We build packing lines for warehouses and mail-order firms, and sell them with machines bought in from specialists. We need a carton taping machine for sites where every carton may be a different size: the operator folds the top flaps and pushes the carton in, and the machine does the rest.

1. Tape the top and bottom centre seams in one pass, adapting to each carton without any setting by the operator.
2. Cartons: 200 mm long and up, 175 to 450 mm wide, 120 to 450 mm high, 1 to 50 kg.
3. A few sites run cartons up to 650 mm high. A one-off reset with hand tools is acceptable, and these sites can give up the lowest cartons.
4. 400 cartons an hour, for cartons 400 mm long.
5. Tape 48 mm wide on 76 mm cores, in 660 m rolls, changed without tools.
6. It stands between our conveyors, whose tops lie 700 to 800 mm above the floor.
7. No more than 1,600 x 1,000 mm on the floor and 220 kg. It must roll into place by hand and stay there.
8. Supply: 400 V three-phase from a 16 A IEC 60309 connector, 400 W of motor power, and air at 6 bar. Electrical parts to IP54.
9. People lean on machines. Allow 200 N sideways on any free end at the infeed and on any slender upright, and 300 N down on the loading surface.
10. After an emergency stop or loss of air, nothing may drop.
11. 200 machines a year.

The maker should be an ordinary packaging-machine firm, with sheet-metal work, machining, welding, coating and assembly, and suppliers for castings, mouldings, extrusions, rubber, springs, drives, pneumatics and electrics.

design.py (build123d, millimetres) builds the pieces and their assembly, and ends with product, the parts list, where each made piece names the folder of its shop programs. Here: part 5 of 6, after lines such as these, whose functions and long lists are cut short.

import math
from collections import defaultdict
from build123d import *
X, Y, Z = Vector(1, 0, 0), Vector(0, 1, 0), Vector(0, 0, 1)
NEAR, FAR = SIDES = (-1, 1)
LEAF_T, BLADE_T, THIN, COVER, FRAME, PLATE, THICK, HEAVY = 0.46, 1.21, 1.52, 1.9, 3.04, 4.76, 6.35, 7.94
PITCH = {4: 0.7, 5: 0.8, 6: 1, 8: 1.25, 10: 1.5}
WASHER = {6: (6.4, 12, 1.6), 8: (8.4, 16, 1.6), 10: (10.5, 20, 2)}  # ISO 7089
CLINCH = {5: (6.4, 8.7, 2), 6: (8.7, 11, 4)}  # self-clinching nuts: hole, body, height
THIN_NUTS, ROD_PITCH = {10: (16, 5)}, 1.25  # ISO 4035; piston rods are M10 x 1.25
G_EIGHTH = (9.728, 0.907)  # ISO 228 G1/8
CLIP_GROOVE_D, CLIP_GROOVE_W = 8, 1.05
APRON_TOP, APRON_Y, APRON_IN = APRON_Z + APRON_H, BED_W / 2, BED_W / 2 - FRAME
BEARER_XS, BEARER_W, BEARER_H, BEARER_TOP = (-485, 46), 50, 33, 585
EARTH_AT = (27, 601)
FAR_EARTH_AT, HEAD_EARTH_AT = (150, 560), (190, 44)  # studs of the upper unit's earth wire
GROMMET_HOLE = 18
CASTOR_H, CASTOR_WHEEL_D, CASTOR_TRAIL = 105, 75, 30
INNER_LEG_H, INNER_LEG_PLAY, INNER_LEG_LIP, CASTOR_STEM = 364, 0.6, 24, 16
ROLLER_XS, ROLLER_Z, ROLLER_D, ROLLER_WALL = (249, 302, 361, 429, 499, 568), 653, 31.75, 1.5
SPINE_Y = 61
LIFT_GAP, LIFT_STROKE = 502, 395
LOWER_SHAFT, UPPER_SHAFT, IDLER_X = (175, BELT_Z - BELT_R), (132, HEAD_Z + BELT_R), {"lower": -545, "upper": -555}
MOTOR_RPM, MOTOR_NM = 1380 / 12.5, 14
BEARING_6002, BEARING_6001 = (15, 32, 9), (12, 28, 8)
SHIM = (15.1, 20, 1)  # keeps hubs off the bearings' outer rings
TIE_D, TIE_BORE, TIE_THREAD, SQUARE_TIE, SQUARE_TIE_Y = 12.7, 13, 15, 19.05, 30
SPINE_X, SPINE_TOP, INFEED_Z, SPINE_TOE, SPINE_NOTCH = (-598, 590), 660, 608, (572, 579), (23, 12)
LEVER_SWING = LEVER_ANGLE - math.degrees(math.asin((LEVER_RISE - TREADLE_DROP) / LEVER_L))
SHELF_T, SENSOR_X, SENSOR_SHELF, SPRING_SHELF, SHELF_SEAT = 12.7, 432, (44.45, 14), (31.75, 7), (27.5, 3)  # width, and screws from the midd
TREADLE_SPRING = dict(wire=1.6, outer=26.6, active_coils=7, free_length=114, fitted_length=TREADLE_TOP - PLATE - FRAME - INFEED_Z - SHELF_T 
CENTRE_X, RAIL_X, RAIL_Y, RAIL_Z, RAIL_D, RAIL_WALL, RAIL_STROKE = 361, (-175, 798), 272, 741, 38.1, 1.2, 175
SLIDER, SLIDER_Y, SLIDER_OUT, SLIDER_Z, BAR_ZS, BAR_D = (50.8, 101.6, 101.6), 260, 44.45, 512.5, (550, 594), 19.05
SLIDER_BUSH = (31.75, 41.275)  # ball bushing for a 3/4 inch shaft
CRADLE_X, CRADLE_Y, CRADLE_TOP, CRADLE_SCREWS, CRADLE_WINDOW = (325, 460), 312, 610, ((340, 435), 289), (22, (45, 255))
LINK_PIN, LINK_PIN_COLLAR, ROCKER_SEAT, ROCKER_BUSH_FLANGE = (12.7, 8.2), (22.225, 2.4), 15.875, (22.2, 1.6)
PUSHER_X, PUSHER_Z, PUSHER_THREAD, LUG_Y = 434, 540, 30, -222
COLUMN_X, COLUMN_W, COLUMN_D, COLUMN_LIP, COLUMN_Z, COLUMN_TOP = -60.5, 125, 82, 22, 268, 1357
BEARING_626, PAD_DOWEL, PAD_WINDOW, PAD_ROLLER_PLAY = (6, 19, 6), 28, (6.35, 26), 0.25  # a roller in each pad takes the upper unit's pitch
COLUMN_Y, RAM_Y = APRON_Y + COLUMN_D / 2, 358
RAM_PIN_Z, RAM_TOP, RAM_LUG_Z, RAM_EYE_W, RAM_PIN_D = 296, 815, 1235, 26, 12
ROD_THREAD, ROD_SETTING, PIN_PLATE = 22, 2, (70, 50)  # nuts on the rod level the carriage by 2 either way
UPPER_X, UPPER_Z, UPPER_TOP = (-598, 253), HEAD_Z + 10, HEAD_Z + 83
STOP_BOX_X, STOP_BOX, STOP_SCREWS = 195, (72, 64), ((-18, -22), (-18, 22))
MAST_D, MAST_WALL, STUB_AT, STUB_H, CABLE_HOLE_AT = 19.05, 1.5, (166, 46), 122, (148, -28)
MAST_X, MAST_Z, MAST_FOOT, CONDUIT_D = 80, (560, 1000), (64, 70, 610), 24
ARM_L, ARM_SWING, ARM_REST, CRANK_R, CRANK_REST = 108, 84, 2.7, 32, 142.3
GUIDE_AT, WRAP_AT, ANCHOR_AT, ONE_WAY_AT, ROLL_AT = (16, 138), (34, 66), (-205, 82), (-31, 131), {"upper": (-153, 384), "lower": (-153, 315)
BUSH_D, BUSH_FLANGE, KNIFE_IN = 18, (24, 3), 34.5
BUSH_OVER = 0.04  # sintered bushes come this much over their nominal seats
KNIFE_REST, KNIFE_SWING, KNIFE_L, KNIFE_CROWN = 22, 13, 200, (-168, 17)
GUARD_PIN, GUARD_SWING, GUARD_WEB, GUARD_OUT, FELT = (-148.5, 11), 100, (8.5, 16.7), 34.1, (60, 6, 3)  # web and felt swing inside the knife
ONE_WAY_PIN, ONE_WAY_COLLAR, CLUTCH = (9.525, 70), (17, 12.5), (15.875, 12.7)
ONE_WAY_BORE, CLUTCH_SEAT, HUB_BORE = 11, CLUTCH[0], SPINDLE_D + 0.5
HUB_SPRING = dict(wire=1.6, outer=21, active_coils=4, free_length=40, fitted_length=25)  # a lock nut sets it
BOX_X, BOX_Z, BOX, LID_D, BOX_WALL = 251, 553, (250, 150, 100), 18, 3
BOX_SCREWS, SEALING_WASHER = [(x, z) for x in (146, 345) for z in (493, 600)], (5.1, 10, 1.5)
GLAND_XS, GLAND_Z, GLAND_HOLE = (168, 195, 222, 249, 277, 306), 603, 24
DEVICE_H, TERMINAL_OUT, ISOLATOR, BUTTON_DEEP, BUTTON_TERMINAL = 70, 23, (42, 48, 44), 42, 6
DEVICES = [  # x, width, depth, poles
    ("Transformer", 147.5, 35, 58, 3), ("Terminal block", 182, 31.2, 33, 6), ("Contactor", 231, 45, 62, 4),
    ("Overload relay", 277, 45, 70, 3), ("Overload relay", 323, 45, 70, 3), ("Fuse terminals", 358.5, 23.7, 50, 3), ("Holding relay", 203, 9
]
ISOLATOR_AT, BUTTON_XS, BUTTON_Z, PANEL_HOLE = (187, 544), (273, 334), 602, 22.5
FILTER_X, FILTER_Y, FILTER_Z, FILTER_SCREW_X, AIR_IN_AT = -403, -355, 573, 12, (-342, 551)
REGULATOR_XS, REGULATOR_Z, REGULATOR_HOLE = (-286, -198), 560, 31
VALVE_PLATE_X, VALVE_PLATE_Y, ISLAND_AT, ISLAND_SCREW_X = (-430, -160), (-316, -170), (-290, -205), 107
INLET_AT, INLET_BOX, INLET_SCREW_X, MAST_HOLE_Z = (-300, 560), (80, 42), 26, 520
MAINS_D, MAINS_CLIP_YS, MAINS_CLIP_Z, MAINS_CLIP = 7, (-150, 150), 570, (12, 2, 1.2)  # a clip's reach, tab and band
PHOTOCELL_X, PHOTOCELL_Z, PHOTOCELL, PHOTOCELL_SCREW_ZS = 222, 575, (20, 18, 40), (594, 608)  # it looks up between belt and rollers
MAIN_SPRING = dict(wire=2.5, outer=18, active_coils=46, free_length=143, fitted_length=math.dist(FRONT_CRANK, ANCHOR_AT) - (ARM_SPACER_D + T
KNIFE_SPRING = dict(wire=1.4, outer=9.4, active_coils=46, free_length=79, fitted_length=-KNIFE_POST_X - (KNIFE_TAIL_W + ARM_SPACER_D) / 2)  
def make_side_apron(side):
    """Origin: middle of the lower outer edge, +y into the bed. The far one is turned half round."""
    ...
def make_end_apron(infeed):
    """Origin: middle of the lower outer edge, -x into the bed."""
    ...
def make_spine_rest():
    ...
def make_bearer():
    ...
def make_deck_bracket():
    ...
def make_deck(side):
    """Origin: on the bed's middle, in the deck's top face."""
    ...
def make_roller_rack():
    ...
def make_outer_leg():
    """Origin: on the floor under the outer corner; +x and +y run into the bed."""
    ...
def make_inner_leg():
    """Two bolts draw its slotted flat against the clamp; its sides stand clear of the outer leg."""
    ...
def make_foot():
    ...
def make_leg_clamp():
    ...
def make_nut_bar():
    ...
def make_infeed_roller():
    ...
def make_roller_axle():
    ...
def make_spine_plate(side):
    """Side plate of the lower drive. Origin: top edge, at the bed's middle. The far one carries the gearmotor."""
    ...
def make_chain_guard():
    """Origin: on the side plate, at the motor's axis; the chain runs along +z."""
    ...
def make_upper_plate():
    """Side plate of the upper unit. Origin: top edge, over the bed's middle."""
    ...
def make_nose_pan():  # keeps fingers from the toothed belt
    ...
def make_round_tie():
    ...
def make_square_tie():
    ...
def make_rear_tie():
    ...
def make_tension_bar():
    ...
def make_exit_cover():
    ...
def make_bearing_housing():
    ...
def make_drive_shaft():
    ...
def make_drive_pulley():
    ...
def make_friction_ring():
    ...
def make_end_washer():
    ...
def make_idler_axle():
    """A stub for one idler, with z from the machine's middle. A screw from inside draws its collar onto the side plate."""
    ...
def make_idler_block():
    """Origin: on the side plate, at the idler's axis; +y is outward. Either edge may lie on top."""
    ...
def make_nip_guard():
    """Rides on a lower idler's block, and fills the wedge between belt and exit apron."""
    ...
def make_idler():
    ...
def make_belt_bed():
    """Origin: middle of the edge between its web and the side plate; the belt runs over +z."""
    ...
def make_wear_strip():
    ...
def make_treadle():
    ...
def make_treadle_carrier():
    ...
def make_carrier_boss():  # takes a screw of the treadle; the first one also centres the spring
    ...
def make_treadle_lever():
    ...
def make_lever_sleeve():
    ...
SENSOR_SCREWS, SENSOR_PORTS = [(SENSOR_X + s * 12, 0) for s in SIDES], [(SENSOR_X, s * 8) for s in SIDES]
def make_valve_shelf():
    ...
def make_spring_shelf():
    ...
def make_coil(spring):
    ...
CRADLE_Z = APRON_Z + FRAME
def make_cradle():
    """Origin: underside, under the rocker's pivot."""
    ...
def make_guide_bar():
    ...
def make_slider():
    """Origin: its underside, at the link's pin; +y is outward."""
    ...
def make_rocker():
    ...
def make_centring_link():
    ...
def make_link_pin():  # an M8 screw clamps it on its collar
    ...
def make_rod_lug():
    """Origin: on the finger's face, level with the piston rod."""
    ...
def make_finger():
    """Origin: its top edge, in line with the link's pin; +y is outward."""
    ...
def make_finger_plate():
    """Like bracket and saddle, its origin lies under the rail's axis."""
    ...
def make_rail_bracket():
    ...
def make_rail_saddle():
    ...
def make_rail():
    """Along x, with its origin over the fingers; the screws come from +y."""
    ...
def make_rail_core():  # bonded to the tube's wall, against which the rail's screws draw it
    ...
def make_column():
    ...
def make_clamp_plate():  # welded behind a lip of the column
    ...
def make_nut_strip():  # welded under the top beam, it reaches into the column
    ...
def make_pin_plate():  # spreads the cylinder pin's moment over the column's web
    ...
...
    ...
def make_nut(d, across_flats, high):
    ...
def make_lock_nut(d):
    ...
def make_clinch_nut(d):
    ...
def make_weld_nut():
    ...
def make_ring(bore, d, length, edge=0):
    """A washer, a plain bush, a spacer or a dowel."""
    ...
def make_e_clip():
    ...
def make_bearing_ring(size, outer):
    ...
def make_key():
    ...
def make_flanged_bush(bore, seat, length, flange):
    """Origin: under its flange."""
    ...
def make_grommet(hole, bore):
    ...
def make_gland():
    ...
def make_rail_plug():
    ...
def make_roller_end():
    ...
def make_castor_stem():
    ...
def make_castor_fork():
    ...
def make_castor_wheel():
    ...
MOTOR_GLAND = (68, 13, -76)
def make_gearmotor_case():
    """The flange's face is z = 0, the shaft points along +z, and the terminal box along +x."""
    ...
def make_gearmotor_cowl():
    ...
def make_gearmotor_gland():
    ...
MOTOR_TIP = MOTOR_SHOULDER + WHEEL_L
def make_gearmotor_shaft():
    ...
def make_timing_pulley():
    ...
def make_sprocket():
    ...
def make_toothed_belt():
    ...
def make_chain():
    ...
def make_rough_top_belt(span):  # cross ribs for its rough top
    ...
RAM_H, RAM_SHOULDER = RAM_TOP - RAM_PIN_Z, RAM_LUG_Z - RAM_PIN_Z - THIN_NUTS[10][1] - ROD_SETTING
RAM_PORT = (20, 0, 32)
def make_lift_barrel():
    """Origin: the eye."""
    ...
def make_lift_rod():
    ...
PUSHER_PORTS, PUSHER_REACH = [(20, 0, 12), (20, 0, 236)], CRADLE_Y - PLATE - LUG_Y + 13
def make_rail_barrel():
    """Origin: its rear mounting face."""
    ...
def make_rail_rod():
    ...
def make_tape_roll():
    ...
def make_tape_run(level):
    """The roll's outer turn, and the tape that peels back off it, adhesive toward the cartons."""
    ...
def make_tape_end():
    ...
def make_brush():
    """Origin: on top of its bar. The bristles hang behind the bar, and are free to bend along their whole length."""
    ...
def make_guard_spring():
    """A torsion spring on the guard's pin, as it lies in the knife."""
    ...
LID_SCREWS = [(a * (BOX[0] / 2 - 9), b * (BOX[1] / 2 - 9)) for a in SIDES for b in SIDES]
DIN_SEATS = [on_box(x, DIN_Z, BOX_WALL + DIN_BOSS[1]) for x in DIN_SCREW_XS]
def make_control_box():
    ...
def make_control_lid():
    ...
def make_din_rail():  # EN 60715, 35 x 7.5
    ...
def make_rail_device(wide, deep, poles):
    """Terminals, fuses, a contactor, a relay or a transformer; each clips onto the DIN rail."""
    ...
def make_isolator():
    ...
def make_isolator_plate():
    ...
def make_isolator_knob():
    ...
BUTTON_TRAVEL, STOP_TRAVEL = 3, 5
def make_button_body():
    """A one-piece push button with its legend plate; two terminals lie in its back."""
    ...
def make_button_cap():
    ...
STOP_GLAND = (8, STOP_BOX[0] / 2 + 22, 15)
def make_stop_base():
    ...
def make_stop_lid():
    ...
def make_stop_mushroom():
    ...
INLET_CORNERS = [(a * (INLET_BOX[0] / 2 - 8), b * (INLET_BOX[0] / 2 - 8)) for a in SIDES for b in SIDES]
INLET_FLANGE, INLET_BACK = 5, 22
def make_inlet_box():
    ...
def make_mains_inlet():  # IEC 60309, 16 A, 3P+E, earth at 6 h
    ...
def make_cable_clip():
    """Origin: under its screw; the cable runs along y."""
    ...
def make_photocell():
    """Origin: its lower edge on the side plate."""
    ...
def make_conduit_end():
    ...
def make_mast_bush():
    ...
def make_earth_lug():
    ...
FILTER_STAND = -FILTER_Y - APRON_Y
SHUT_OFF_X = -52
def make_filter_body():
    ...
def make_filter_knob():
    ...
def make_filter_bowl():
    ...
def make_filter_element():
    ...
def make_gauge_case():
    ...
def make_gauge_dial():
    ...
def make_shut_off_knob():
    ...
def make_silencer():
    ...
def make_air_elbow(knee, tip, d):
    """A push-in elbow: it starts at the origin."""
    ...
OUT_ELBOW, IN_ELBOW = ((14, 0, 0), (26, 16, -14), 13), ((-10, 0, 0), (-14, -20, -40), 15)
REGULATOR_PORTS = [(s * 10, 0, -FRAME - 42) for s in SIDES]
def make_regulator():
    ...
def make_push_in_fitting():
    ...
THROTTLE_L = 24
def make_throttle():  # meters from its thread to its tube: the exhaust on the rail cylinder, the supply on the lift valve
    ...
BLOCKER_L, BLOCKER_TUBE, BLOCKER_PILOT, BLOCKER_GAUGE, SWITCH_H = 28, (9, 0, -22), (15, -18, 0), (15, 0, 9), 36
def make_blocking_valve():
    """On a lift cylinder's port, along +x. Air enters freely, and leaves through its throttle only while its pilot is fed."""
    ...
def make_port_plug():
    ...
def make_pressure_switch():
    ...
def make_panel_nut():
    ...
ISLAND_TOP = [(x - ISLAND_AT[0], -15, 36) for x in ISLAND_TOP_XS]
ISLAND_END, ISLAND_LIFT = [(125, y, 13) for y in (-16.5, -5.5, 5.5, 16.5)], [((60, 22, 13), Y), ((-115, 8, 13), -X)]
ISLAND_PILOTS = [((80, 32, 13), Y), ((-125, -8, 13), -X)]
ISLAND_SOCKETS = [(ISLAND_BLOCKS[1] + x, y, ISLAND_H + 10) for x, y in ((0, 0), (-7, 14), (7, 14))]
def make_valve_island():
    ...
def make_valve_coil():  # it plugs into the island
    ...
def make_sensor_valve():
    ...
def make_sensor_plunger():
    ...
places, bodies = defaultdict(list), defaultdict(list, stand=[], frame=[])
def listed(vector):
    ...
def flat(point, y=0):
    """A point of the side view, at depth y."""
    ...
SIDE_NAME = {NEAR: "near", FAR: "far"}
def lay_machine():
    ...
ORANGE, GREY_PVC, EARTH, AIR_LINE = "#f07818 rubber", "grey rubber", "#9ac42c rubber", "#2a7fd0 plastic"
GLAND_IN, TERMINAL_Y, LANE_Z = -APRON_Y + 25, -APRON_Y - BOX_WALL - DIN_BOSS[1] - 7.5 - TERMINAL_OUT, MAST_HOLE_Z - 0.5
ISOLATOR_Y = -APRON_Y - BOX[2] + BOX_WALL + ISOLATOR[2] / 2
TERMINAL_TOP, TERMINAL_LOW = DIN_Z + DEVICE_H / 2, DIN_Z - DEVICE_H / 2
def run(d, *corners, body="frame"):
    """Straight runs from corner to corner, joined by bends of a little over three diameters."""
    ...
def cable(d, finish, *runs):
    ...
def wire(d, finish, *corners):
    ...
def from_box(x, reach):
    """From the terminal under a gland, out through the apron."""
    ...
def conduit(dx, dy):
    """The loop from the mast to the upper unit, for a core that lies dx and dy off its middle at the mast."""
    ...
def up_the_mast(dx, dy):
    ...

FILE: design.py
def lay_power(lower_motor, upper_motor):
    earth, mains, valve, stop_lead, upper, lower = GLAND_XS
    inlet_x, inlet_z = INLET_AT
    wire(4, EARTH, *from_box(earth, 14), (90, -286, GLAND_Z), (65, 2.4 - APRON_IN, EARTH_AT[1]), (EARTH_AT[0] + 18, 2.4 - APRON_IN, EARTH_AT[1]))
    isolator = [(mains, ISOLATOR_Y, ISOLATOR_AT[1] + ISOLATOR[1] / 2), (mains, ISOLATOR_Y, GLAND_Z), (mains, GLAND_IN + 30, GLAND_Z)]
    reach, _, band = MAINS_CLIP
    x, z = BEARER_XS[1] - BEARER_W / 2 + FRAME + MAINS_D / 2 + band + 0.1, MAINS_CLIP_Z - reach
    clipped = [(x, -215, LANE_Z), (x, -185, z), (x, 185, z), (x, 235, 530), (-20, 262, 530)]
    wire(MAINS_D, "black rubber", *isolator, (100, -250, LANE_Z), *clipped, (inlet_x, 262, inlet_z), (inlet_x, APRON_Y + INLET_BOX[1] - INLET_BACK, inlet_z))
    supply, cell, switch = (Vector(*ISLAND_AT, CRADLE_Z + FRAME) + Vector(socket) for socket in ISLAND_SOCKETS)
    wire(5, GREY_PVC, *from_box(valve, 16), (valve, -284, 512), (-130, -284, 512), (-160, supply.Y, 605), (supply.X, supply.Y, 605), supply)
    x, y = PHOTOCELL_X, SPINE_Y + PHOTOCELL[1] / 2
    wire(4, GREY_PVC, (x, y, PHOTOCELL_Z), (x, y, 540), (x, 130, 540), (-450, 130, 540), (-450, cell.Y, 540), (-410, cell.Y, 600), (cell.X, cell.Y, 600), cell)
    x, _, z = Vector(COLUMN_X, 0, RAM_PIN_Z + SWITCH_H) + Vector(-RAM_PORT[0] - BLOCKER_GAUGE[0], 0, RAM_PORT[2] + BLOCKER_GAUGE[2])
    wire(4, GREY_PVC, (x, -RAM_Y, z), (x, -RAM_Y, 400), (x, -305, 400), (-135, -262, 400), (-135, -250, 480), (-110, -245, 530), (-110, -245, 615), (-150, switch.Y, 615), (switch.X, switch.Y, 615), switch)
    gland = Vector(MOTOR_GLAND) + Z * 24
    tip = Vector(lower_motor.point(gland))
    wire(7, ORANGE, *from_box(lower, 30), (290, -150, tip.Z + 20), (tip.X, -60, tip.Z), tip)
    top, under = UPPER_TOP + STUB_H - 38, UPPER_TOP - 26
    (dx, dy), tip = (-1, 2.9), Vector(upper_motor.point(gland))
    x, y = STUB_AT[0] + dx, STUB_AT[1] - dy
    cable(
        7, ORANGE,
        run(7, *from_box(upper, 30), (MAST_X + dx, -140, LANE_Z - dy), *up_the_mast(dx, dy)),
        conduit(dx, dy),
        run(7, (x, y, top), (x, y, under), (*CABLE_HOLE_AT, under), (*CABLE_HOLE_AT, UPPER_TOP + 2), body="head"),
        run(7, tip + Vector(0, 23, -23), tip + Y * 23, tip, body="head"),
    )
    (dx, dy), window, tip = (0, -3.4), UPPER_TOP + STUB_WINDOW[1] - 3, Vector(STOP_BOX_X, 0, UPPER_TOP) + Vector(STOP_GLAND)
    x, y = STUB_AT[0] + dx, STUB_AT[1] - dy
    cable(
        5, "black rubber",
        run(5, *from_box(stop_lead, 22), (MAST_X + dx, -190, LANE_Z - dy), *up_the_mast(dx, dy)),
        conduit(dx, dy),
        run(5, (x, y, top), (x, y, window), (x, 84, window), (tip.X, 84, tip.Z), tip, body="head"),
    )
    (dx, dy), (stud_x, stud_z), (lug_x, lug_y), lug_z = (4.4, -0.4), FAR_EARTH_AT, HEAD_EARTH_AT, UPPER_TOP - FRAME - 2.4
    x, y = STUB_AT[0] + dx, STUB_AT[1] - dy
    cable(
        3, EARTH,
        run(3, (stud_x, APRON_IN - 2.4, stud_z - 18), (stud_x, APRON_IN - 2.4, LANE_Z + 9), (stud_x - 20, 270, LANE_Z + 9), (MAST_X + dx, 270, LANE_Z - dy), *up_the_mast(dx, dy)),
        conduit(dx, dy),
        run(3, (x, y, top), (x, y, under + 6), (x + 4, 0, under + 6), (lug_x, -8, lug_z - 5), (lug_x, 12, lug_z), (lug_x, lug_y - 18, lug_z), body="head"),
    )
    cable(CONDUIT_D, BLACK, conduit(0, 0))


def lay_box_wiring():
    transformer, terminals, contactor, first, second, fuses, relay = (device[1] for device in DEVICES)
    (x, z), (start, stop_x) = ISOLATOR_AT, BUTTON_XS
    low, high, back, rear = TERMINAL_LOW - 13, TERMINAL_TOP + 14, BUTTON_DEEP - APRON_Y - BOX[2], TERMINAL_Y + 14

    def link(d, finish, a, b, y, edge, lane):
        wire(d, finish, (a, y, edge), (a, y, lane), (b, y, lane), (b, y, edge))

    for d, finish, a, b in ((4, "black rubber", x + 12, fuses - 7), (3, EARTH, x - 14, terminals - 14)):
        wire(d, finish, (a, ISOLATOR_Y, z - ISOLATOR[1] / 2), (a, ISOLATOR_Y, low), (b, TERMINAL_Y, low), (b, TERMINAL_Y, TERMINAL_LOW))
    link(4, "black rubber", fuses - 7, contactor - 12, rear, TERMINAL_TOP, high)
    link(3, "black rubber", contactor - 18, transformer + 8, rear, TERMINAL_TOP, high)
    link(4, "black rubber", contactor + 8, first, TERMINAL_Y, TERMINAL_LOW, low)
    link(4, "black rubber", contactor - 4, second, TERMINAL_Y + 6, TERMINAL_LOW, low)
    link(2, "red rubber", transformer + 4, first - 16, rear, TERMINAL_LOW, low)
    link(2, "red rubber", first + 16, second - 14, rear, TERMINAL_LOW, low)
    link(2, "blue rubber", transformer + 12, terminals - 4, rear + 4, TERMINAL_LOW, low)
    link(2, "blue rubber", terminals + 10, contactor - 16, rear + 4, TERMINAL_LOW, low)
    link(2, "blue rubber", terminals + 4, relay, TERMINAL_Y + 6, TERMINAL_LOW, low)
    link(2, "red rubber", relay, contactor - 14, TERMINAL_Y + 6, TERMINAL_TOP, high)
    under, over, lane = BUTTON_Z - BUTTON_TERMINAL, BUTTON_Z + BUTTON_TERMINAL, back + 11
    wire(2, "red rubber", (stop_x, lane, TERMINAL_TOP), (stop_x, lane, under), (stop_x, back, under))
    wire(2, "red rubber", (stop_x, back, over), (stop_x, lane, over), (start, lane, over), (start, back, over))
    for z, b in ((under, relay + 2), (over, relay - 2)):  # across the holding contact
        wire(2, "red rubber", (start, back, z), (start, lane + 1, z), (b, lane + 1, z), (b, lane + 1, TERMINAL_TOP))


def lay_air_lines():
    unit, island = Vector(FILTER_X, FILTER_Y, FILTER_Z), Vector(*ISLAND_AT, CRADLE_Z + FRAME)
    knee, tip = (unit + X * (SHUT_OFF_X - 28) + Vector(point) for point in IN_ELBOW[:2])
    bend = tip + (tip - knee).normalized() * 16
    wire(8, BLACK, tip, bend, bend + Vector(-8, -24, -8))
    feed, *settings = (island + Vector(port) for port in ISLAND_TOP)
    wire(6, BLACK, unit + X * 28 + Vector(OUT_ELBOW[1]), flat(AIR_IN_AT, -APRON_Y - 5), flat(AIR_IN_AT, feed.Y), feed)
    for port in settings:
        wire(6, AIR_LINE, (port.X, FRAME + 52 - APRON_Y, REGULATOR_Z), (port.X, port.Y, REGULATOR_Z), port)
    between = sum(BAR_ZS) / 2
    ends = [[(x, y, between), (x, y, INFEED_Z)] for x, y in SENSOR_PORTS]
    for (out, _, along), y, x in zip(PUSHER_PORTS[::-1], (22, 15), (500, 512)):
        port = Vector(PUSHER_X + out + THROTTLE_L, CRADLE_Y - PLATE - along, PUSHER_Z)
        ends.append([(x, y, between), (x, port.Y, port.Z), port])
    ends.sort(key=lambda end: end[0][1])
    for k, (port, end) in enumerate(zip(ISLAND_END, ends)):
        start = island + Vector(port)
        wire(6, AIR_LINE, start, (135 - 8 * k, start.Y, start.Z), (290 - 8 * k, end[0][1], between), *end)
    near, far = (island + Vector(port) + way * THROTTLE_L for port, way in ISLAND_LIFT)
    tube, pilot = (Vector(0, RAM_Y, RAM_PIN_Z) + Vector(RAM_PORT) + Vector(port) for port in (BLOCKER_TUBE, BLOCKER_PILOT))
    for side, start in ((NEAR, [near, (near.X, -130, near.Z), (-130, -130, 470)]), (FAR, [far, (-452, far.Y, far.Z), (-452, 266, far.Z)])):
        x, low = COLUMN_X + side * tube.X, tube.Z - 26
        wire(6, AIR_LINE, *start, (x, side * 266, start[-1][2]), (x, side * 266, low), (x, side * RAM_Y, low), (x, side * RAM_Y, tube.Z))
    near, far = (island + Vector(port) for port, _ in ISLAND_PILOTS)
    for side, start in ((NEAR, [near, (near.X, -150, near.Z), (-142, -145, 470)]), (FAR, [far, (-464, far.Y, far.Z), (-464, 274, far.Z)])):
        x = COLUMN_X + side * pilot.X
        wire(4, AIR_LINE, *start, (x, side * 274, start[-1][2]), (x, side * 274, pilot.Z), (x, side * pilot.Y, pilot.Z))


def lay_cables(lower_motor, upper_motor):
    lay_power(lower_motor, upper_motor)
    lay_box_wiring()
    lay_air_lines()


# ---------------------------------------------------------------- parts list

STEEL, SHEET, STAINLESS, TURNING, SPRING = "mild steel S235", "steel DC01", "stainless steel 304", "free-cutting steel 11SMnPb30", "stainless steel 304"
ALLOY, ACETAL, RUBBER = "aluminium 6061-T6", "acetal (POM)", "rubber NBR"
BLUE, GREY = "#1d2a66 paint", "#a2aeb6 paint"  # RAL 5013 and RAL 7040
ZINC, CHROME, BLACK = "zinc steel", "chrome", "black plastic"

MADE = {
    "Near apron": (STEEL, BLUE),
    "Far apron": (STEEL, BLUE),
    "Infeed apron": (STEEL, BLUE),
    "Exit apron": (STEEL, BLUE),
    "Spine rest": (STEEL, BLUE),
    "Bearer": (STEEL, BLUE),
    "Deck bracket": (STEEL, BLUE),
    "Near deck": (STEEL, BLUE),
    "Far deck": (STEEL, BLUE),
    "Roller rack": (STEEL, BLUE),
    "Outer leg": (STEEL, BLUE),
    "Inner leg": (STEEL, ZINC),
    "Foot": (STEEL, ZINC),
    "Leg clamp": (STEEL, BLUE),
    "Nut bar": (STEEL, ZINC),
    "Infeed roller": (STAINLESS, CHROME),
    "Roller axle": (TURNING, ZINC),
    "Near spine plate": (STEEL, BLUE),
    "Far spine plate": (STEEL, BLUE),
    "Upper plate": (STEEL, BLUE),
    "Round tie": (TURNING, ZINC),
    "Square tie": (STEEL, ZINC),
    "Rear tie": (STEEL, ZINC),
    "Tension bar": (STEEL, ZINC),
    "Chain guard": (SHEET, ZINC),
    "Exit cover": (STEEL, BLUE),
    "Bearing housing": (ALLOY, "aluminium"),
    "Drive shaft": ("steel C45", "blackened steel"),
    "Drive pulley": (ALLOY, "aluminium"),
    "Friction ring": (RUBBER, "black rubber"),
    "End washer": (STEEL, ZINC),
    "Idler axle": ("steel C45", "blackened steel"),
    "Idler block": (ALLOY, "aluminium"),
    "Nip guard": (STEEL, ZINC),
    "Idler": (ALLOY, "aluminium"),
    "Belt bed": (STEEL, ZINC),
    "Wear strip": (ACETAL, BLACK),
    "Treadle": (STAINLESS, "stainless steel"),
    "Treadle carrier": (STEEL, ZINC),
    "Carrier boss": (STEEL, ZINC),
    "Treadle lever": (ALLOY, "aluminium"),
    "Lever sleeve": (ACETAL, BLACK),
    "Valve shelf": (ALLOY, "aluminium"),
    "Spring shelf": (ALLOY, "aluminium"),
    "Treadle spring": (SPRING, "stainless steel"),
    "Cradle": (STEEL, ZINC),
    "Guide bar": ("hardened shaft steel", CHROME),
    "Slider": (ALLOY, "aluminium"),
    "Rocker": (STEEL, ZINC),
    "Centring link": (STEEL, ZINC),
    "Link pin": ("steel C45", "blackened steel"),
    "Rod lug": (STEEL, ZINC),
    "Finger": (STAINLESS, "stainless steel"),
    "Finger plate": (STAINLESS, "stainless steel"),
    "Rail bracket": (STAINLESS, "stainless steel"),
    "Rail saddle": (ACETAL, BLACK),
    "Rail": (STAINLESS, CHROME),
    "Rail core": (ALLOY, "aluminium"),
    "Column": (STEEL, GREY),
    "Clamp plate": (STEEL, GREY),
    "Nut strip": (STEEL, GREY),
    "Pin plate": (STEEL, ZINC),
    "Top beam": (STEEL, GREY),
    "Carriage": (STEEL, GREY),
    "Carriage block": (STEEL, GREY),
    "Ram lug": (STEEL, GREY),
    "Slide pad": (ACETAL, "white plastic"),
    "Cylinder pin": (TURNING, ZINC),
    "Nose cover": (STEEL, BLUE),
    "Cross member": (STEEL, BLUE),
    "Cross floor": (SHEET, BLUE),
    "Cross lug": (STEEL, BLUE),
    "Drive housing": (STEEL, BLUE),
    "Housing post": (TURNING, ZINC),
    "Housing lid": (SHEET, BLUE),
    "Near guard": (SHEET, BLUE),
    "Far guard": (SHEET, BLUE),
    "Rear cover": (SHEET, BLUE),
    "Nose pan": (SHEET, BLUE),
    "Nose roller": (ACETAL, BLACK),
    "Mast": ("structural steel S355", BLUE),
    "Mast foot": (STEEL, BLUE),
    "Short mast": (STEEL, BLUE),
    "Far head plate": (STEEL, ZINC),
    "Near head plate": (STEEL, ZINC),
    "Head shaft": (TURNING, ZINC),
    "Pivot shaft": (TURNING, ZINC),
    "Pivot collar": (ACETAL, BLACK),
    "Roller pin": (TURNING, ZINC),
    "Arm spacer": (TURNING, ZINC),
    "Spring post": (TURNING, ZINC),
    "Knurled roller": ("brass C360", "brass"),
    "Brush bar": (ALLOY, "aluminium"),
    "Front cheek": (STEEL, ZINC),
    "Rear cheek": (STEEL, ZINC),
    "Far front cheek": (STEEL, ZINC),
    "Far rear cheek": (STEEL, ZINC),
    "Tape finger": (STEEL, ZINC),
    "Roller core": (ACETAL, BLACK),
    "Roller tyre": (RUBBER, "black rubber"),
    "Arm link": (STEEL, ZINC),
    "Link bush": ("brass C360", "brass"),
    "Near knife cheek": (STEEL, ZINC),
    "Far knife cheek": (STEEL, ZINC),
    "Near knife shoe": (ACETAL, BLACK),
    "Far knife shoe": (ACETAL, BLACK),
    "Stop sleeve": (RUBBER, "black rubber"),
    "Blade bar": (STEEL, ZINC),
    "Blade": ("stainless steel 420", "stainless steel"),
    "Blade guard": (SHEET, ZINC),
    "Oil felt": ("felt", "yellow felt"),
    "Main spring": (SPRING, "stainless steel"),
    "Knife spring": (SPRING, "stainless steel"),
    "Hub spring": (SPRING, "stainless steel"),
    "Guide roller": (ACETAL, BLACK),
    "One-way roller": (ALLOY, "aluminium"),
    "One-way pin": ("hardened shaft steel", CHROME),
    "One-way collar": (ACETAL, BLACK),
    "Roll spindle": (TURNING, ZINC),
    "Upper roll arm": (STEEL, ZINC),
    "Lower roll arm": (STEEL, ZINC),
    "Roll hub": (ACETAL, BLACK),
    "Hub leaf": ("stainless spring steel 301", "stainless steel"),
    "Brake cap": (STEEL, "blackened steel"),
    "Brake felt": ("felt", "grey felt"),
    "Valve plate": (STEEL, ZINC),
}


def thread(male, d, start, end, pitch=None):
    return {"male": male, "d": d, "pitch": pitch or PITCH[d], "from": listed(start), "to": listed(end)}


def air_port(mouth, outward):
    return thread(False, G_EIGHTH[0], mouth, Vector(mouth) - outward * 7, G_EIGHTH[1])


def bought(name, finish, material, grams, *threads, **words):
    return {"bought": name, "finish": finish, "material": material, "grams": grams, **({"threads": list(threads)} if threads else {}), **words}


CASTOR = "swivel castor 75 mm with brake and M10 stem, 80 kg"
GEARMOTOR = "gear motor 400 V three-phase 200 W 1380 rpm, spur gearhead 12.5:1, IP54"
LIFT_RAM, RAIL_RAM = "air cylinder 32 x 395, cushioned, with rear eye", "air cylinder 32 x 175, double-acting, cushioned, extended rod"
FILTER = "air service unit G1/4: lockable shut-off valve, filter regulator, gauge"
INLET = "wall-mounted mains inlet IEC 60309 with its back box, 400 V 16 A, 3P+E, IP67"
ISLAND = "modular air valve island: soft-start and dump valve 24 V 3 W, 3/2 lift valve 24 V 3 W, 5/2 rail valve, adjustable on-delay and off-delay timers"
STOP_STATION, HANDLE = "emergency stop station, latching, 1 NC, 24 V 3 A, IP65", "padlockable isolator handle for a 22.5 hole"
START, STOP, SENSOR = "push button 22 mm green, 1 NO, 24 V 3 A", "push button 22 mm red, 1 NC, 24 V 3 A", "plunger air valve 3/2, light spring return 2 N, 10 mm overtravel"
PALE, RED, YELLOW = "#dcdedd plastic", "#d8281e plastic", "#f2c818 plastic"
AIR_STUD = thread(True, G_EIGHTH[0], (0, 0, 0), (0, 0, -5.5), G_EIGHTH[1])
REGULATOR_THREADS = [*[air_port(port, -Z) for port in REGULATOR_PORTS], thread(True, 30, (0, 0, 0), (0, 0, 14), 1.5)]

BOUGHT = {
    **{f"Hexagon bolt {size}": {"bought": f"ISO4017 {size}"} for size in ("M8x25", "M8x30", "M10x20")},
    **{f"Lock nut M{d}": {"bought": f"ISO10511 M{d}"} for d in LOCK_NUTS},
    **{f"Thin nut M{d}": {"bought": f"ISO4035 M{d}"} for d in THIN_NUTS},
    **{f"Clinch nut M{d}": {"bought": f"CLINCH M{d}"} for d in CLINCH},
    "Rod nut": {"bought": f"ISO4035 M10x{ROD_PITCH}"},
    "Weld nut": bought("square weld nut DIN 928 M10", ZINC, "mild steel S235", 13, thread(False, 10, (0, 0, 0), (0, 0, WELD_NUT[1]))),
    "Sealing washer": bought("bonded sealing washer M5", ZINC, "steel", 1),
    **{f"Washer M{d}": {"bought": f"ISO7089 M{d}"} for d in WASHER},
    **{f"Dowel {size}": {"bought": f"ISO2338 {size}"} for size in ("8x50", "6x80", "6x28")},
    **{f"Bearing {size} {ring}": {"bought": f"BEARING {size}"} for size in (626, 6001, 6002) for ring in ("inner", "outer")},
    "E-clip": {"bought": f"DIN6799 {CLIP_GROOVE_D}"},
    "Cable gland": {"bought": "GLAND M16"},
    "Coach bolt": bought("coach bolt DIN 603 M8 x 20", "stainless steel", "steel", 13, thread(True, 8, (0, 0, -5), (0, 0, -20))),
    "Cylinder nut": bought("cylinder mounting nut M30 x 1.5", ZINC, "steel", 23, thread(False, PUSHER_THREAD, (0, 0, 0), (0, 0, 7), 1.5)),
    "Gland nut": bought("gland lock nut M16 x 1.5", PALE, "PA6", 1, thread(False, 16, (0, 0, 0), (0, 0, 5), 1.5)),
    "Key": bought("parallel key DIN 6885 A 5 x 5 x 20", "steel", "steel", 4),
    "Pivot bush": bought("flanged sintered bronze bush 12.7 x 18 x 6", "bronze", "sintered bronze", 9),
    "Rocker bush": bought("flanged sintered bronze bush 1/2 x 5/8 x 5/16 inch", "bronze", "sintered bronze", 6),
    "Slider bush": bought("self-aligning linear ball bushing 3/4 x 1-1/4 x 1-5/8 inch, with wipers", "steel", "steel", 60),
    "Shim ring": bought("shim ring 15 x 20 x 1", "steel", "steel", 1),
    "One-way clutch": bought("drawn cup roller clutch RC-061008, 3/8 x 5/8 x 1/2 inch", "steel", "steel", 8),
    "Roller bush": bought("sintered bronze bush 3/8 x 5/8 x 1/2 inch", "bronze", "sintered bronze", 10),
    "Grommet": bought("grommet for an 18 mm hole", "black rubber", "rubber", 1),
    "Small grommet": bought("grommet for a 13 mm hole", "black rubber", "rubber", 1),
    "Rail plug": bought("ribbed tube plug 38, chromed", CHROME, "ABS", 7),
    "Roller end": bought("conveyor roller end bearing 32 x 8", "#8fc3ec plastic", "PP", 12),
    "Castor stem": bought(CASTOR, ZINC, "steel", 110, thread(True, 10, (0, 0, CASTOR_H), (0, 0, CASTOR_H + CASTOR_STEM))),
    "Castor fork": bought(CASTOR, ZINC, "steel", 290),
    "Castor wheel": bought(CASTOR, BLACK, "PA6", 100),
    "Gearmotor": bought(GEARMOTOR, "#c3c7cb paint", "aluminium", 5700),
    "Fan cowl": bought(GEARMOTOR, "black paint", "steel", 180),
    "Motor gland": bought(GEARMOTOR, BLACK, "PA6", 10),
    "Gearmotor shaft": bought(GEARMOTOR, "steel", "steel", 115, thread(False, 6, (0, 0, MOTOR_TIP - 0.5), (0, 0, MOTOR_TIP - 12.5))),
    "Timing pulley": bought("timing pulley AT5, 22 teeth, for a 20 mm belt, bore 15 with keyway", "blackened steel", "steel", 105),
    "Sprocket": bought("sprocket 06B-1, 13 teeth, bore 15 with keyway", "blackened steel", "steel", 80),
    "Toothed belt": bought("steel-corded toothed belt 20 AT5 375", "black rubber", "rubber", 25),
    "Chain": bought("roller chain 06B-1, 58 pitches", "blackened steel", "steel", 220),
    "Lower belt": bought("rough-top belt 50 x 1635, with hinged lacing", "#8e9194 rubber", "rubber", 380),
    "Upper belt": bought("rough-top belt 50 x 1570, with hinged lacing", "#8e9194 rubber", "rubber", 360),
    "Lift cylinder": bought(LIFT_RAM, "aluminium", "aluminium", 650, air_port(RAM_PORT, X)),
    "Lift piston rod": bought(LIFT_RAM, CHROME, "steel", 480, thread(True, 10, (0, 0, RAM_SHOULDER), (0, 0, RAM_SHOULDER + ROD_THREAD), ROD_PITCH)),
    "Blocking valve": bought("pilot-operated air blocking valve G1/8 with exhaust throttle and gauge port, for 6 mm tube", "nickel", "brass", 60, thread(True, G_EIGHTH[0], (0, 0, 0), (-5.5, 0, 0), G_EIGHTH[1]), air_port(BLOCKER_GAUGE, Z)),
    "Pressure switch": bought("air pressure switch G1/8, 1 to 6 bar, 24 V 2 A", "brass", "brass", 35, AIR_STUD),
    "Port plug": bought("blanking plug G1/8", "nickel", "brass", 8, AIR_STUD),
    "Rail cylinder": bought(RAIL_RAM, "aluminium", "aluminium", 380, thread(True, PUSHER_THREAD, (0, 0, 0), (0, 0, -13.5), 1.5), *[air_port(port, X) for port in PUSHER_PORTS]),
    "Rail piston rod": bought(RAIL_RAM, CHROME, "steel", 340, thread(True, 10, (0, 0, PUSHER_REACH - ROD_THREAD), (0, 0, PUSHER_REACH), ROD_PITCH)),
    "Tape roll": bought("packing tape 48 mm x 660 m on a 76 mm core", "#e6e1da plastic", "PP", 1250, prop=True),
    **{f"{level.title()} tape run": bought("packing tape 48 mm, drawn off the roll", "#e4e6e8 plastic", "PP", 8, flexible=True) for level in ROLL_AT},
    "Tape end": bought("packing tape 48 mm, free end", "#e4e6e8 plastic", "PP", 1, flexible=True),
    "Brush": bought("soft nylon tuft brush 66 x 28", BLACK, "PA6", 15),
    "Guard spring": bought("torsion spring 0.7 x 8.4, 8 turns", "stainless steel", "spring steel", 1, flexible=True),
    "Control box": bought("enclosure 250 x 150 x 100, IP65: base", PALE, "PC V0", 400, *[thread(False, 4, (x, y, BOX[2] - LID_D), (x, y, BOX[2] - LID_D - 14)) for x, y in LID_SCREWS], *[thread(False, 4, seat, Vector(seat) - Z * 8) for seat in DIN_SEATS]),
    "Control lid": bought("enclosure 250 x 150 x 100, IP65: lid", PALE, "PC V0", 180),
    "DIN rail": bought("DIN rail 35 x 7.5", ZINC, "steel", 80),
    "Terminal block": bought("DIN rail terminals 6 x 2.5 mm2, for earth and 0 V", "grey plastic", "PA6 V0", 90),
    "Fuse terminals": bought("DIN rail fuse terminals, 3 x 4 A slow, 500 V", "grey plastic", "PA6 V0", 75),
    "Contactor": bought("contactor 3-pole 9 A, coil 24 V", "dark grey plastic", "PA6-GF30 V0", 180),
    "Holding relay": bought("slim DIN rail relay terminal, 1 NO 6 A, coil 24 V", "grey plastic", "PA6 V0", 40),
    "Photocell": bought("diffuse photoelectric sensor 24 V 1 W, range 150 mm, with changeover contact 2 A, IP67", BLACK, "PBT", 25),
    "Overload relay": bought("thermal overload relay 400 V 0.63 to 1 A", "dark grey plastic", "PA6-GF30 V0", 140),
    "Isolator": bought("isolator switch 3-pole 400 V 16 A with earth pole", BLACK, "PA6-GF30 V0", 110, thread(False, 22, (0, 0, 0), (0, 0, -12), 1)),
    "Isolator plate": bought(HANDLE, YELLOW, "PA6", 45, thread(True, 22, (0, 0, 0), (0, 0, -13), 1)),
    "Isolator knob": bought(HANDLE, RED, "PA6", 30),
    "Start button": bought(START, BLACK, "PA6 V0", 20, thread(True, 22, (0, 0, 0), (0, 0, -13), 1)),
    "Start cap": bought(START, "#178a5c plastic", "PA6", 4),
    "Stop button": bought(STOP, BLACK, "PA6 V0", 20, thread(True, 22, (0, 0, 0), (0, 0, -13), 1)),
    "Stop cap": bought(STOP, RED, "PA6", 4),
    "Button nut": bought("panel nut M22 x 1", BLACK, "PA6", 2, thread(False, 22, (0, 0, 0), (0, 0, 6), 1)),
    "Stop box base": bought(STOP_STATION, BLACK, "PC V0", 70, *[thread(False, 4, (x, y, 0), (x, y, 10)) for x, y in STOP_SCREWS]),
    "Stop box lid": bought(STOP_STATION, YELLOW, "PC V0", 80),
    "Stop mushroom": bought(STOP_STATION, "#e8383c plastic", "PA6", 20),
    "Inlet box": bought(INLET, PALE, "PA6 V0", 90, *[thread(False, 4, (x, y, INLET_BOX[1]), (x, y, INLET_BOX[1] - 14)) for x, y in INLET_CORNERS]),
    "Mains inlet": bought(INLET, RED, "PA6 V0", 110),
    "Cable clip": bought("cable P-clip 7 mm", BLACK, "PA6", 1),
    "Conduit end": bought("end sleeve for corrugated conduit 24", BLACK, "TPE", 12),
    "Mast bush": bought("cable bush for 16 mm tube bore", "black rubber", "rubber", 1),
    "Earth lug": bought("ring terminal M5 for the earth wire", "tin", "copper", 1),
    "Transformer": bought("control transformer 400 V to 24 V 20 VA, fused, for DIN rail", "grey plastic", "steel", 450),
    "Filter body": bought(FILTER, "#b4b2a4 paint", "zinc", 380, *[thread(False, 5, (s * FILTER_SCREW_X, FILTER_STAND, 0), (s * FILTER_SCREW_X, FILTER_STAND - 10, 0)) for s in SIDES]),
    "Filter knob": bought(FILTER, BLACK, "acetal", 40),
    "Filter bowl": bought(FILTER, "clear", "PC", 15),
    "Filter element": bought(FILTER, "bronze", "sintered bronze", 12),
    "Gauge case": bought(FILTER, BLACK, "ABS", 45),
    "Gauge dial": bought(FILTER, "white plastic", "ABS", 3),
    "Shut-off knob": bought(FILTER, "#f0364c plastic", "acetal", 15),
    "Silencer": bought(FILTER, "brass", "brass", 20),
    "Outlet elbow": bought(FILTER, BLACK, "PBT", 12),
    "Inlet elbow": bought(FILTER, "steel", "brass", 25),
    "Regulator": bought("panel air regulator G1/8, 0.5 to 8 bar", "#b9bcbd plastic", "acetal", 130, *REGULATOR_THREADS),
    "Balance regulator": bought("panel precision air regulator G1/8, 0.1 to 4 bar, high relief 150 Nl/min", "#b9bcbd plastic", "acetal", 150, *REGULATOR_THREADS),
    "Push-in fitting": bought("push-in fitting G1/8 for 6 mm tube", "nickel", "brass", 9, AIR_STUD),
    "Throttle": bought("one-way air throttle G1/8 for 6 mm tube, metering from thread to tube", "nickel", "brass", 18, AIR_STUD),
    "Panel nut": bought("panel nut M30 x 1.5", PALE, "acetal", 8, thread(False, 30, (0, 0, 0), (0, 0, 9), 1.5)),
    "Valve island": bought(ISLAND, "aluminium", "aluminium", 950, *[air_port(port, way) for port, way in ISLAND_LIFT]),
    "Valve coil": bought(ISLAND, BLACK, "PA6 V0", 60),
    "Sensor valve": bought(SENSOR, "aluminium", "aluminium", 70, *[thread(False, 4, (x - SENSOR_X, y, 0), (x - SENSOR_X, y, 10)) for x, y in SENSOR_SCREWS]),
    "Sensor plunger": bought(SENSOR, "steel", "steel", 10),
}


def sealing_cycle(width=240, height=220):
    """One carton's pass; the belts run from the start button on, and pause while the head comes down."""
    rollers = [f"{SIDE_NAME[side]} roller {k + 1}" for side in SIDES for k in range(len(ROLLER_XS))]

    def applying(level, turn):
        return {f"{level} tape roll": -turn, f"{level} knurled roller": -13 * turn, f"{level} front arm roller": 5 * turn, f"{level} rear arm roller": 5 * turn, f"{level} guide roller": 10 * turn, f"{level} one-way roller": -6 * turn}

    def knife(level, share):
        return {f"{level} knife": share * (KNIFE_SWING - 1.5), f"{level} blade guard": share * (GUARD_SWING - 13)}

    pressed = ARM_SWING - 2
    stages = [
        (0.2, {"start button": 0}),
        (0.4, {"treadle lever": round(0.85 * LEVER_SWING, 1), **{name: -300 for name in rollers}}),
        (0.6, {"near rail": RAIL_Y - (RAIL_D + width) / 2}),
        (1.1, {"lift": height - LIFT_GAP}),
        (0.4, {"lower front arm": pressed, **applying("lower", 60), **{name: -800 for name in rollers}}),
        (0.4, {"upper front arm": pressed, **knife("lower", 1), **applying("lower", 140), **applying("upper", 60), "treadle lever": 0}),
        (0.4, {**knife("upper", 1), **applying("lower", 220), **applying("upper", 140)}),
        (0.4, {**knife("lower", 0), **applying("upper", 220)}),
        (0.4, {**knife("upper", 0), "lower front arm": 0}),
        (0.3, {"upper front arm": 0}),
        (1.2, {"lift": 0, "near rail": 0}),
    ]
    show, turn = [{"move": {"start button": BUTTON_TRAVEL}, "seconds": 0.2}], 0
    for seconds, move in stages:
        turn += 0 if move.get("lift") else round(6 * MOTOR_RPM * seconds)
        show.append({"move": {**move, "lower motor": turn, "upper motor": turn}, "seconds": seconds, "steady": True})
    return show


def copies(piece, shape):
    return [place * shape for place in places[piece]]


if __name__ == "__main__":
    order = lay_machine()
    assembly = Compound(children=[
        *copies("Near apron", make_side_apron(NEAR)),  # Near apron
        *copies("Far apron", make_side_apron(FAR)),  # Far apron
        *copies("Infeed apron", make_end_apron(True)),  # Infeed apron
        *copies("Exit apron", make_end_apron(False)),  # Exit apron
        *copies("Spine rest", make_spine_rest()),  # Spine rest
        *copies("Bearer", make_bearer()),  # Bearer
        *copies("Deck bracket", make_deck_bracket()),  # Deck bracket
        *copies("Near deck", make_deck(NEAR)),  # Near deck
        *copies("Far deck", make_deck(FAR)),  # Far deck
        *copies("Roller rack", make_roller_rack()),  # Roller rack
        *copies("Outer leg", make_outer_leg()),  # Outer leg
        *copies("Inner leg", make_inner_leg()),  # Inner leg
        *copies("Foot", make_foot()),  # Foot
        *copies("Leg clamp", make_leg_clamp()),  # Leg clamp
        *copies("Nut bar", make_nut_bar()),  # Nut bar
        *copies("Infeed roller", make_infeed_roller()),  # Infeed roller
        *copies("Roller axle", make_roller_axle()),  # Roller axle
        *copies("Near spine plate", make_spine_plate(NEAR)),  # Near spine plate

        *copies("Far spine plate", make_spine_plate(FAR)),  # Far spine plate
        *copies("Upper plate", make_upper_plate()),  # Upper plate
        *copies("Round tie", make_round_tie()),  # Round tie
        *copies("Square tie", make_square_tie()),  # Square tie
        *copies("Rear tie", make_rear_tie()),  # Rear tie
        *copies("Tension bar", make_tension_bar()),  # Tension bar
        *copies("Chain guard", make_chain_guard()),  # Chain guard
        *copies("Exit cover", make_exit_cover()),  # Exit cover
        *copies("Bearing housing", make_bearing_housing()),  # Bearing housing
        *copies("Drive shaft", make_drive_shaft()),  # Drive shaft
        *copies("Drive pulley", make_drive_pulley()),  # Drive pulley
        *copies("Friction ring", make_friction_ring()),  # Friction ring
        *copies("End washer", make_end_washer()),  # End washer
        *copies("Idler axle", make_idler_axle()),  # Idler axle
        *copies("Idler block", make_idler_block()),  # Idler block
        *copies("Nip guard", make_nip_guard()),  # Nip guard
        *copies("Idler", make_idler()),  # Idler
        *copies("Belt bed", make_belt_bed()),  # Belt bed
        *copies("Wear strip", make_wear_strip()),  # Wear strip
        *copies("Treadle", make_treadle()),  # Treadle
        *copies("Treadle carrier", make_treadle_carrier()),  # Treadle carrier
        *copies("Carrier boss", make_carrier_boss()),  # Carrier boss
        *copies("Treadle lever", make_treadle_lever()),  # Treadle lever
        *copies("Lever sleeve", make_lever_sleeve()),  # Lever sleeve
        *copies("Valve shelf", make_valve_shelf()),  # Valve shelf
        *copies("Spring shelf", make_spring_shelf()),  # Spring shelf
        *copies("Treadle spring", make_coil(TREADLE_SPRING)),  # Treadle spring
        *copies("Cradle", make_cradle()),  # Cradle
        *copies("Guide bar", make_guide_bar()),  # Guide bar
        *copies("Slider", make_slider()),  # Slider
        *copies("Rocker", make_rocker()),  # Rocker
        *copies("Centring link", make_centring_link()),  # Centring link
        *copies("Link pin", make_link_pin()),  # Link pin
        *copies("Rod lug", make_rod_lug()),  # Rod lug
        *copies("Finger", make_finger()),  # Finger
        *copies("Finger plate", make_finger_plate()),  # Finger plate
        *copies("Rail bracket", make_rail_bracket()),  # Rail bracket
        *copies("Rail saddle", make_rail_saddle()),  # Rail saddle
        *copies("Rail", make_rail()),  # Rail
        *copies("Rail core", make_rail_core()),  # Rail core
        *copies("Column", make_column()),  # Column
        *copies("Clamp plate", make_clamp_plate()),  # Clamp plate
        *copies("Nut strip", make_nut_strip()),  # Nut strip
        *copies("Pin plate", make_pin_plate()),  # Pin plate
        *copies("Top beam", make_top_beam()),  # Top beam
        *copies("Carriage", make_carriage()),  # Carriage
        *copies("Carriage block", make_carriage_block()),  # Carriage block
        *copies("Ram lug", make_ram_lug()),  # Ram lug
        *copies("Slide pad", make_slide_pad()),  # Slide pad
        *copies("Cylinder pin", make_ram_pin()),  # Cylinder pin
        *copies("Nose cover", make_nose_cover()),  # Nose cover
        *copies("Cross member", make_cross_member()),  # Cross member
        *copies("Cross floor", make_cross_floor()),  # Cross floor
        *copies("Cross lug", make_cross_lug()),  # Cross lug
        *copies("Drive housing", make_drive_housing()),  # Drive housing
        *copies("Housing post", make_housing_post()),  # Housing post
        *copies("Housing lid", make_housing_lid()),  # Housing lid
        *copies("Near guard", make_belt_guard(NEAR)),  # Near guard
        *copies("Far guard", make_belt_guard(FAR)),  # Far guard
        *copies("Rear cover", make_rear_cover()),  # Rear cover
        *copies("Nose pan", make_nose_pan()),  # Nose pan
        *copies("Nose roller", make_nose_roller()),  # Nose roller
        *copies("Mast", make_mast()),  # Mast
        *copies("Mast foot", make_mast_foot()),  # Mast foot
        *copies("Short mast", make_short_mast()),  # Short mast
        *copies("Far head plate", make_head_plate(FAR)),  # Far head plate
        *copies("Near head plate", make_head_plate(NEAR)),  # Near head plate
        *copies("Head shaft", make_head_shaft()),  # Head shaft
        *copies("Pivot shaft", make_pivot_shaft()),  # Pivot shaft
        *copies("Pivot collar", make_pivot_collar()),  # Pivot collar
        *copies("Roller pin", make_roller_pin()),  # Roller pin
        *copies("Arm spacer", make_arm_spacer()),  # Arm spacer
        *copies("Spring post", make_spring_post()),  # Spring post
        *copies("Knurled roller", make_knurled_roller()),  # Knurled roller
        *copies("Brush bar", make_brush_bar()),  # Brush bar
        *copies("Front cheek", make_arm_cheek(True, NEAR)),  # Front cheek
        *copies("Rear cheek", make_arm_cheek(False, NEAR)),  # Rear cheek
        *copies("Far front cheek", make_arm_cheek(True, FAR)),  # Far front cheek
        *copies("Far rear cheek", make_arm_cheek(False, FAR)),  # Far rear cheek
        *copies("Tape finger", make_tape_finger()),  # Tape finger
        *copies("Roller core", make_roller_core()),  # Roller core
        *copies("Roller tyre", make_roller_tyre()),  # Roller tyre
        *copies("Arm link", make_arm_link()),  # Arm link
        *copies("Link bush", make_link_bush()),  # Link bush
        *copies("Near knife cheek", make_knife_cheek(NEAR)),  # Near knife cheek
        *copies("Far knife cheek", make_knife_cheek(FAR)),  # Far knife cheek
        *copies("Near knife shoe", make_knife_shoe(NEAR)),  # Near knife shoe
        *copies("Far knife shoe", make_knife_shoe(FAR)),  # Far knife shoe
        *copies("Stop sleeve", make_stop_sleeve()),  # Stop sleeve
        *copies("Blade bar", make_blade_bar()),  # Blade bar
        *copies("Blade", make_blade()),  # Blade
        *copies("Blade guard", make_blade_guard()),  # Blade guard
        *copies("Oil felt", make_oil_felt()),  # Oil felt
        *copies("Main spring", make_coil(MAIN_SPRING)),  # Main spring
        *copies("Knife spring", make_coil(KNIFE_SPRING)),  # Knife spring
        *copies("Hub spring", make_coil(HUB_SPRING)),  # Hub spring
        *copies("Guide roller", make_guide_roller()),  # Guide roller
        *copies("One-way roller", make_one_way_roller()),  # One-way roller
        *copies("One-way pin", make_one_way_pin()),  # One-way pin
        *copies("One-way collar", make_one_way_collar()),  # One-way collar
        *copies("Roll spindle", make_roll_spindle()),  # Roll spindle
        *copies("Upper roll arm", make_roll_arm("upper")),  # Upper roll arm
        *copies("Lower roll arm", make_roll_arm("lower")),  # Lower roll arm
        *copies("Roll hub", make_roll_hub()),  # Roll hub
        *copies("Hub leaf", make_hub_leaf()),  # Hub leaf
        *copies("Brake cap", make_brake_cap()),  # Brake cap
        *copies("Brake felt", make_brake_felt()),  # Brake felt
        *copies("Valve plate", make_valve_plate()),  # Valve plate
        *copies("Hexagon bolt M8x25", make_hex_bolt(8, 25)),  # Hexagon bolt M8x25
        *copies("Hexagon bolt M8x30", make_hex_bolt(8, 30)),  # Hexagon bolt M8x30
        *copies("Hexagon bolt M10x20", make_hex_bolt(10, 20)),  # Hexagon bolt M10x20
        *copies("Coach bolt", make_coach_bolt()),  # Coach bolt
        *copies("Lock nut M4", make_lock_nut(4)),  # Lock nut M4
        *copies("Lock nut M5", make_lock_nut(5)),  # Lock nut M5
        *copies("Lock nut M6", make_lock_nut(6)),  # Lock nut M6
        *copies("Lock nut M8", make_lock_nut(8)),  # Lock nut M8
        *copies("Clinch nut M5", make_clinch_nut(5)),  # Clinch nut M5
        *copies("Clinch nut M6", make_clinch_nut(6)),  # Clinch nut M6
        *copies("Weld nut", make_weld_nut()),  # Weld nut
        *copies("Rod nut", make_nut(10, *THIN_NUTS[10])),  # Rod nut
        *copies("Sealing washer", make_ring(*SEALING_WASHER)),  # Sealing washer
        *copies("Cylinder nut", make_nut(PUSHER_THREAD, 36, 7)),  # Cylinder nut
        *copies("Gland nut", make_nut(16, 22, 5)),  # Gland nut
        *copies("Washer M6", make_ring(*WASHER[6])),  # Washer M6
        *copies("Washer M8", make_ring(*WASHER[8])),  # Washer M8
        *copies("Washer M10", make_ring(*WASHER[10])),  # Washer M10
        *copies("E-clip", make_e_clip()),  # E-clip
        *copies("Key", make_key()),  # Key
        *copies("Shim ring", make_ring(*SHIM)),  # Shim ring
        *copies("Thin nut M10", make_nut(10, *THIN_NUTS[10])),  # Thin nut M10
        *copies("Dowel 8x50", make_ring(0, 8, 50)),  # Dowel 8x50
        *copies("Dowel 6x80", make_ring(0, 6, 80)),  # Dowel 6x80
        *copies("Dowel 6x28", make_ring(0, 6, PAD_DOWEL)),  # Dowel 6x28
        *copies("Bearing 6002 inner", make_bearing_ring(BEARING_6002, False)),  # Bearing 6002 inner
        *copies("Bearing 6002 outer", make_bearing_ring(BEARING_6002, True)),  # Bearing 6002 outer
        *copies("Bearing 6001 inner", make_bearing_ring(BEARING_6001, False)),  # Bearing 6001 inner
        *copies("Bearing 6001 outer", make_bearing_ring(BEARING_6001, True)),  # Bearing 6001 outer
        *copies("Bearing 626 inner", make_bearing_ring(BEARING_626, False)),  # Bearing 626 inner
        *copies("Bearing 626 outer", make_bearing_ring(BEARING_626, True)),  # Bearing 626 outer
        *copies("Pivot bush", make_flanged_bush(TIE_D + 0.12, BUSH_D, FRAME, BUSH_FLANGE)),  # Pivot bush
        *copies("Rocker bush", make_flanged_bush(LINK_PIN[0] + 0.05, ROCKER_SEAT, THICK, ROCKER_BUSH_FLANGE)),  # Rocker bush
        *copies("Slider bush", make_ring(BAR_D + 0.04, *SLIDER_BUSH)),  # Slider bush
        *copies("Roller bush", make_ring(ONE_WAY_PIN[0] + 0.08, CLUTCH_SEAT + BUSH_OVER, CLUTCH[1])),  # Roller bush
        *copies("One-way clutch", make_ring(ONE_WAY_PIN[0] + 0.04, CLUTCH_SEAT + 0.03, CLUTCH[1])),  # One-way clutch
        *copies("Grommet", make_grommet(GROMMET_HOLE, 14)),  # Grommet
        *copies("Small grommet", make_grommet(13, 9)),  # Small grommet
        *copies("Cable gland", make_gland()),  # Cable gland
        *copies("Rail plug", make_rail_plug()),  # Rail plug
        *copies("Roller end", make_roller_end()),  # Roller end
        *copies("Castor stem", make_castor_stem()),  # Castor stem
        *copies("Castor fork", make_castor_fork()),  # Castor fork
        *copies("Castor wheel", make_castor_wheel()),  # Castor wheel
        *copies("Gearmotor", make_gearmotor_case()),  # Gearmotor
        *copies("Fan cowl", make_gearmotor_cowl()),  # Fan cowl
        *copies("Motor gland", make_gearmotor_gland()),  # Motor gland
        *copies("Gearmotor shaft", make_gearmotor_shaft()),  # Gearmotor shaft
        *copies("Timing pulley", make_timing_pulley()),  # Timing pulley
        *copies("Sprocket", make_sprocket()),  # Sprocket
        *copies("Toothed belt", make_toothed_belt()),  # Toothed belt
        *copies("Chain", make_chain()),  # Chain
        *copies("Lower belt", make_rough_top_belt(LOWER_SHAFT[0] - IDLER_X["lower"])),  # Lower belt
        *copies("Upper belt", make_rough_top_belt(UPPER_SHAFT[0] - IDLER_X["upper"])),  # Upper belt
        *copies("Lift cylinder", make_lift_barrel()),  # Lift cylinder
        *copies("Lift piston rod", make_lift_rod()),  # Lift piston rod
        *copies("Blocking valve", make_blocking_valve()),  # Blocking valve
        *copies("Pressure switch", make_pressure_switch()),  # Pressure switch
        *copies("Port plug", make_port_plug()),  # Port plug
        *copies("Rail cylinder", make_rail_barrel()),  # Rail cylinder
        *copies("Rail piston rod", make_rail_rod()),  # Rail piston rod
        *copies("Tape roll", make_tape_roll()),  # Tape roll
        *copies("Upper tape run", make_tape_run("upper")),  # Upper tape run
        *copies("Lower tape run", make_tape_run("lower")),  # Lower tape run
        *copies("Tape end", make_tape_end()),  # Tape end
        *copies("Brush", make_brush()),  # Brush
        *copies("Guard spring", make_guard_spring()),  # Guard spring
        *copies("Control box", make_control_box()),  # Control box
        *copies("Control lid", make_control_lid()),  # Control lid
        *copies("DIN rail", make_din_rail()),  # DIN rail
        *copies("Transformer", make_rail_device(*DEVICES[0][2:])),  # Transformer
        *copies("Terminal block", make_rail_device(*DEVICES[1][2:])),  # Terminal block
        *copies("Contactor", make_rail_device(*DEVICES[2][2:])),  # Contactor
        *copies("Overload relay", make_rail_device(*DEVICES[3][2:])),  # Overload relay
        *copies("Fuse terminals", make_rail_device(*DEVICES[5][2:])),  # Fuse terminals
        *copies("Holding relay", make_rail_device(*DEVICES[6][2:])),  # Holding relay
        *copies("Photocell", make_photocell()),  # Photocell
        *copies("Isolator", make_isolator()),  # Isolator
        *copies("Isolator plate", make_isolator_plate()),  # Isolator plate
        *copies("Isolator knob", make_isolator_knob()),  # Isolator knob
        *copies("Start button", make_button_body()),  # Start button
        *copies("Start cap", make_button_cap()),  # Start cap
        *copies("Stop button", make_button_body()),  # Stop button
        *copies("Stop cap", make_button_cap()),  # Stop cap
        *copies("Button nut", make_nut(22, 27, 6)),  # Button nut
        *copies("Stop box base", make_stop_base()),  # Stop box base
        *copies("Stop box lid", make_stop_lid()),  # Stop box lid
        *copies("Stop mushroom", make_stop_mushroom()),  # Stop mushroom
        *copies("Mains inlet", make_mains_inlet()),  # Mains inlet
        *copies("Inlet box", make_inlet_box()),  # Inlet box
        *copies("Cable clip", make_cable_clip()),  # Cable clip
        *copies("Conduit end", make_conduit_end()),  # Conduit end
        *copies("Mast bush", make_mast_bush()),  # Mast bush
        *copies("Earth lug", make_earth_lug()),  # Earth lug
        *copies("Filter body", make_filter_body()),  # Filter body
        *copies("Filter knob", make_filter_knob()),  # Filter knob
        *copies("Filter bowl", make_filter_bowl()),  # Filter bowl
        *copies("Filter element", make_filter_element()),  # Filter element
        *copies("Gauge case", make_gauge_case()),  # Gauge case
        *copies("Gauge dial", make_gauge_dial()),  # Gauge dial
        *copies("Shut-off knob", make_shut_off_knob()),  # Shut-off knob
        *copies("Silencer", make_silencer()),  # Silencer
        *copies("Outlet elbow", make_air_elbow(*OUT_ELBOW)),  # Outlet elbow
        *copies("Inlet elbow", make_air_elbow(*IN_ELBOW)),  # Inlet elbow
        *copies("Regulator", make_regulator()),  # Regulator
        *copies("Balance regulator", make_regulator()),  # Balance regulator
        *copies("Push-in fitting", make_push_in_fitting()),  # Push-in fitting
        *copies("Panel nut", make_panel_nut()),  # Panel nut
        *copies("Throttle", make_throttle()),  # Throttle
        *copies("Valve island", make_valve_island()),  # Valve island
        *copies("Valve coil", make_valve_coil()),  # Valve coil
        *copies("Sensor valve", make_sensor_valve()),  # Sensor valve
        *copies("Sensor plunger", make_sensor_plunger()),  # Sensor plunger
        *copies("Button screw M4x6", make_socket_screw("ISO7380", 4, 6)),  # Button screw M4x6
        *copies("Button screw M4x8", make_socket_screw("ISO7380", 4, 8)),  # Button screw M4x8
        *copies("Button screw M4x10", make_socket_screw("ISO7380", 4, 10)),  # Button screw M4x10
        *copies("Button screw M4x12", make_socket_screw("ISO7380", 4, 12)),  # Button screw M4x12
        *copies("Button screw M4x16", make_socket_screw("ISO7380", 4, 16)),  # Button screw M4x16
        *copies("Button screw M4x25", make_socket_screw("ISO7380", 4, 25)),  # Button screw M4x25
        *copies("Button screw M5x10", make_socket_screw("ISO7380", 5, 10)),  # Button screw M5x10
        *copies("Button screw M5x12", make_socket_screw("ISO7380", 5, 12)),  # Button screw M5x12
        *copies("Button screw M5x16", make_socket_screw("ISO7380", 5, 16)),  # Button screw M5x16
        *copies("Button screw M5x20", make_socket_screw("ISO7380", 5, 20)),  # Button screw M5x20
        *copies("Button screw M6x10", make_socket_screw("ISO7380", 6, 10)),  # Button screw M6x10
        *copies("Button screw M6x12", make_socket_screw("ISO7380", 6, 12)),  # Button screw M6x12
        *copies("Button screw M6x16", make_socket_screw("ISO7380", 6, 16)),  # Button screw M6x16
        *copies("Button screw M8x12", make_socket_screw("ISO7380", 8, 12)),  # Button screw M8x12
        *copies("Button screw M8x16", make_socket_screw("ISO7380", 8, 16)),  # Button screw M8x16
        *copies("Button screw M8x20", make_socket_screw("ISO7380", 8, 20)),  # Button screw M8x20
        *copies("Button screw M8x25", make_socket_screw("ISO7380", 8, 25)),  # Button screw M8x25
        *copies("Button screw M8x30", make_socket_screw("ISO7380", 8, 30)),  # Button screw M8x30
        *copies("Cap screw M4x20", make_socket_screw("ISO4762", 4, 20)),  # Cap screw M4x20
        *copies("Cap screw M4x25", make_socket_screw("ISO4762", 4, 25)),  # Cap screw M4x25
        *copies("Cap screw M5x40", make_socket_screw("ISO4762", 5, 40)),  # Cap screw M5x40
        *copies("Cap screw M6x20", make_socket_screw("ISO4762", 6, 20)),  # Cap screw M6x20
        *copies("Cap screw M6x30", make_socket_screw("ISO4762", 6, 30)),  # Cap screw M6x30
        *copies("Cap screw M6x40", make_socket_screw("ISO4762", 6, 40)),  # Cap screw M6x40
        *copies("Cap screw M8x16", make_socket_screw("ISO4762", 8, 16)),  # Cap screw M8x16
        *copies("Cap screw M8x20", make_socket_screw("ISO4762", 8, 20)),  # Cap screw M8x20
        *copies("Cap screw M8x75", make_socket_screw("ISO4762", 8, 75)),  # Cap screw M8x75
        *copies("Cap screw M8x80", make_socket_screw("ISO4762", 8, 80)),  # Cap screw M8x80
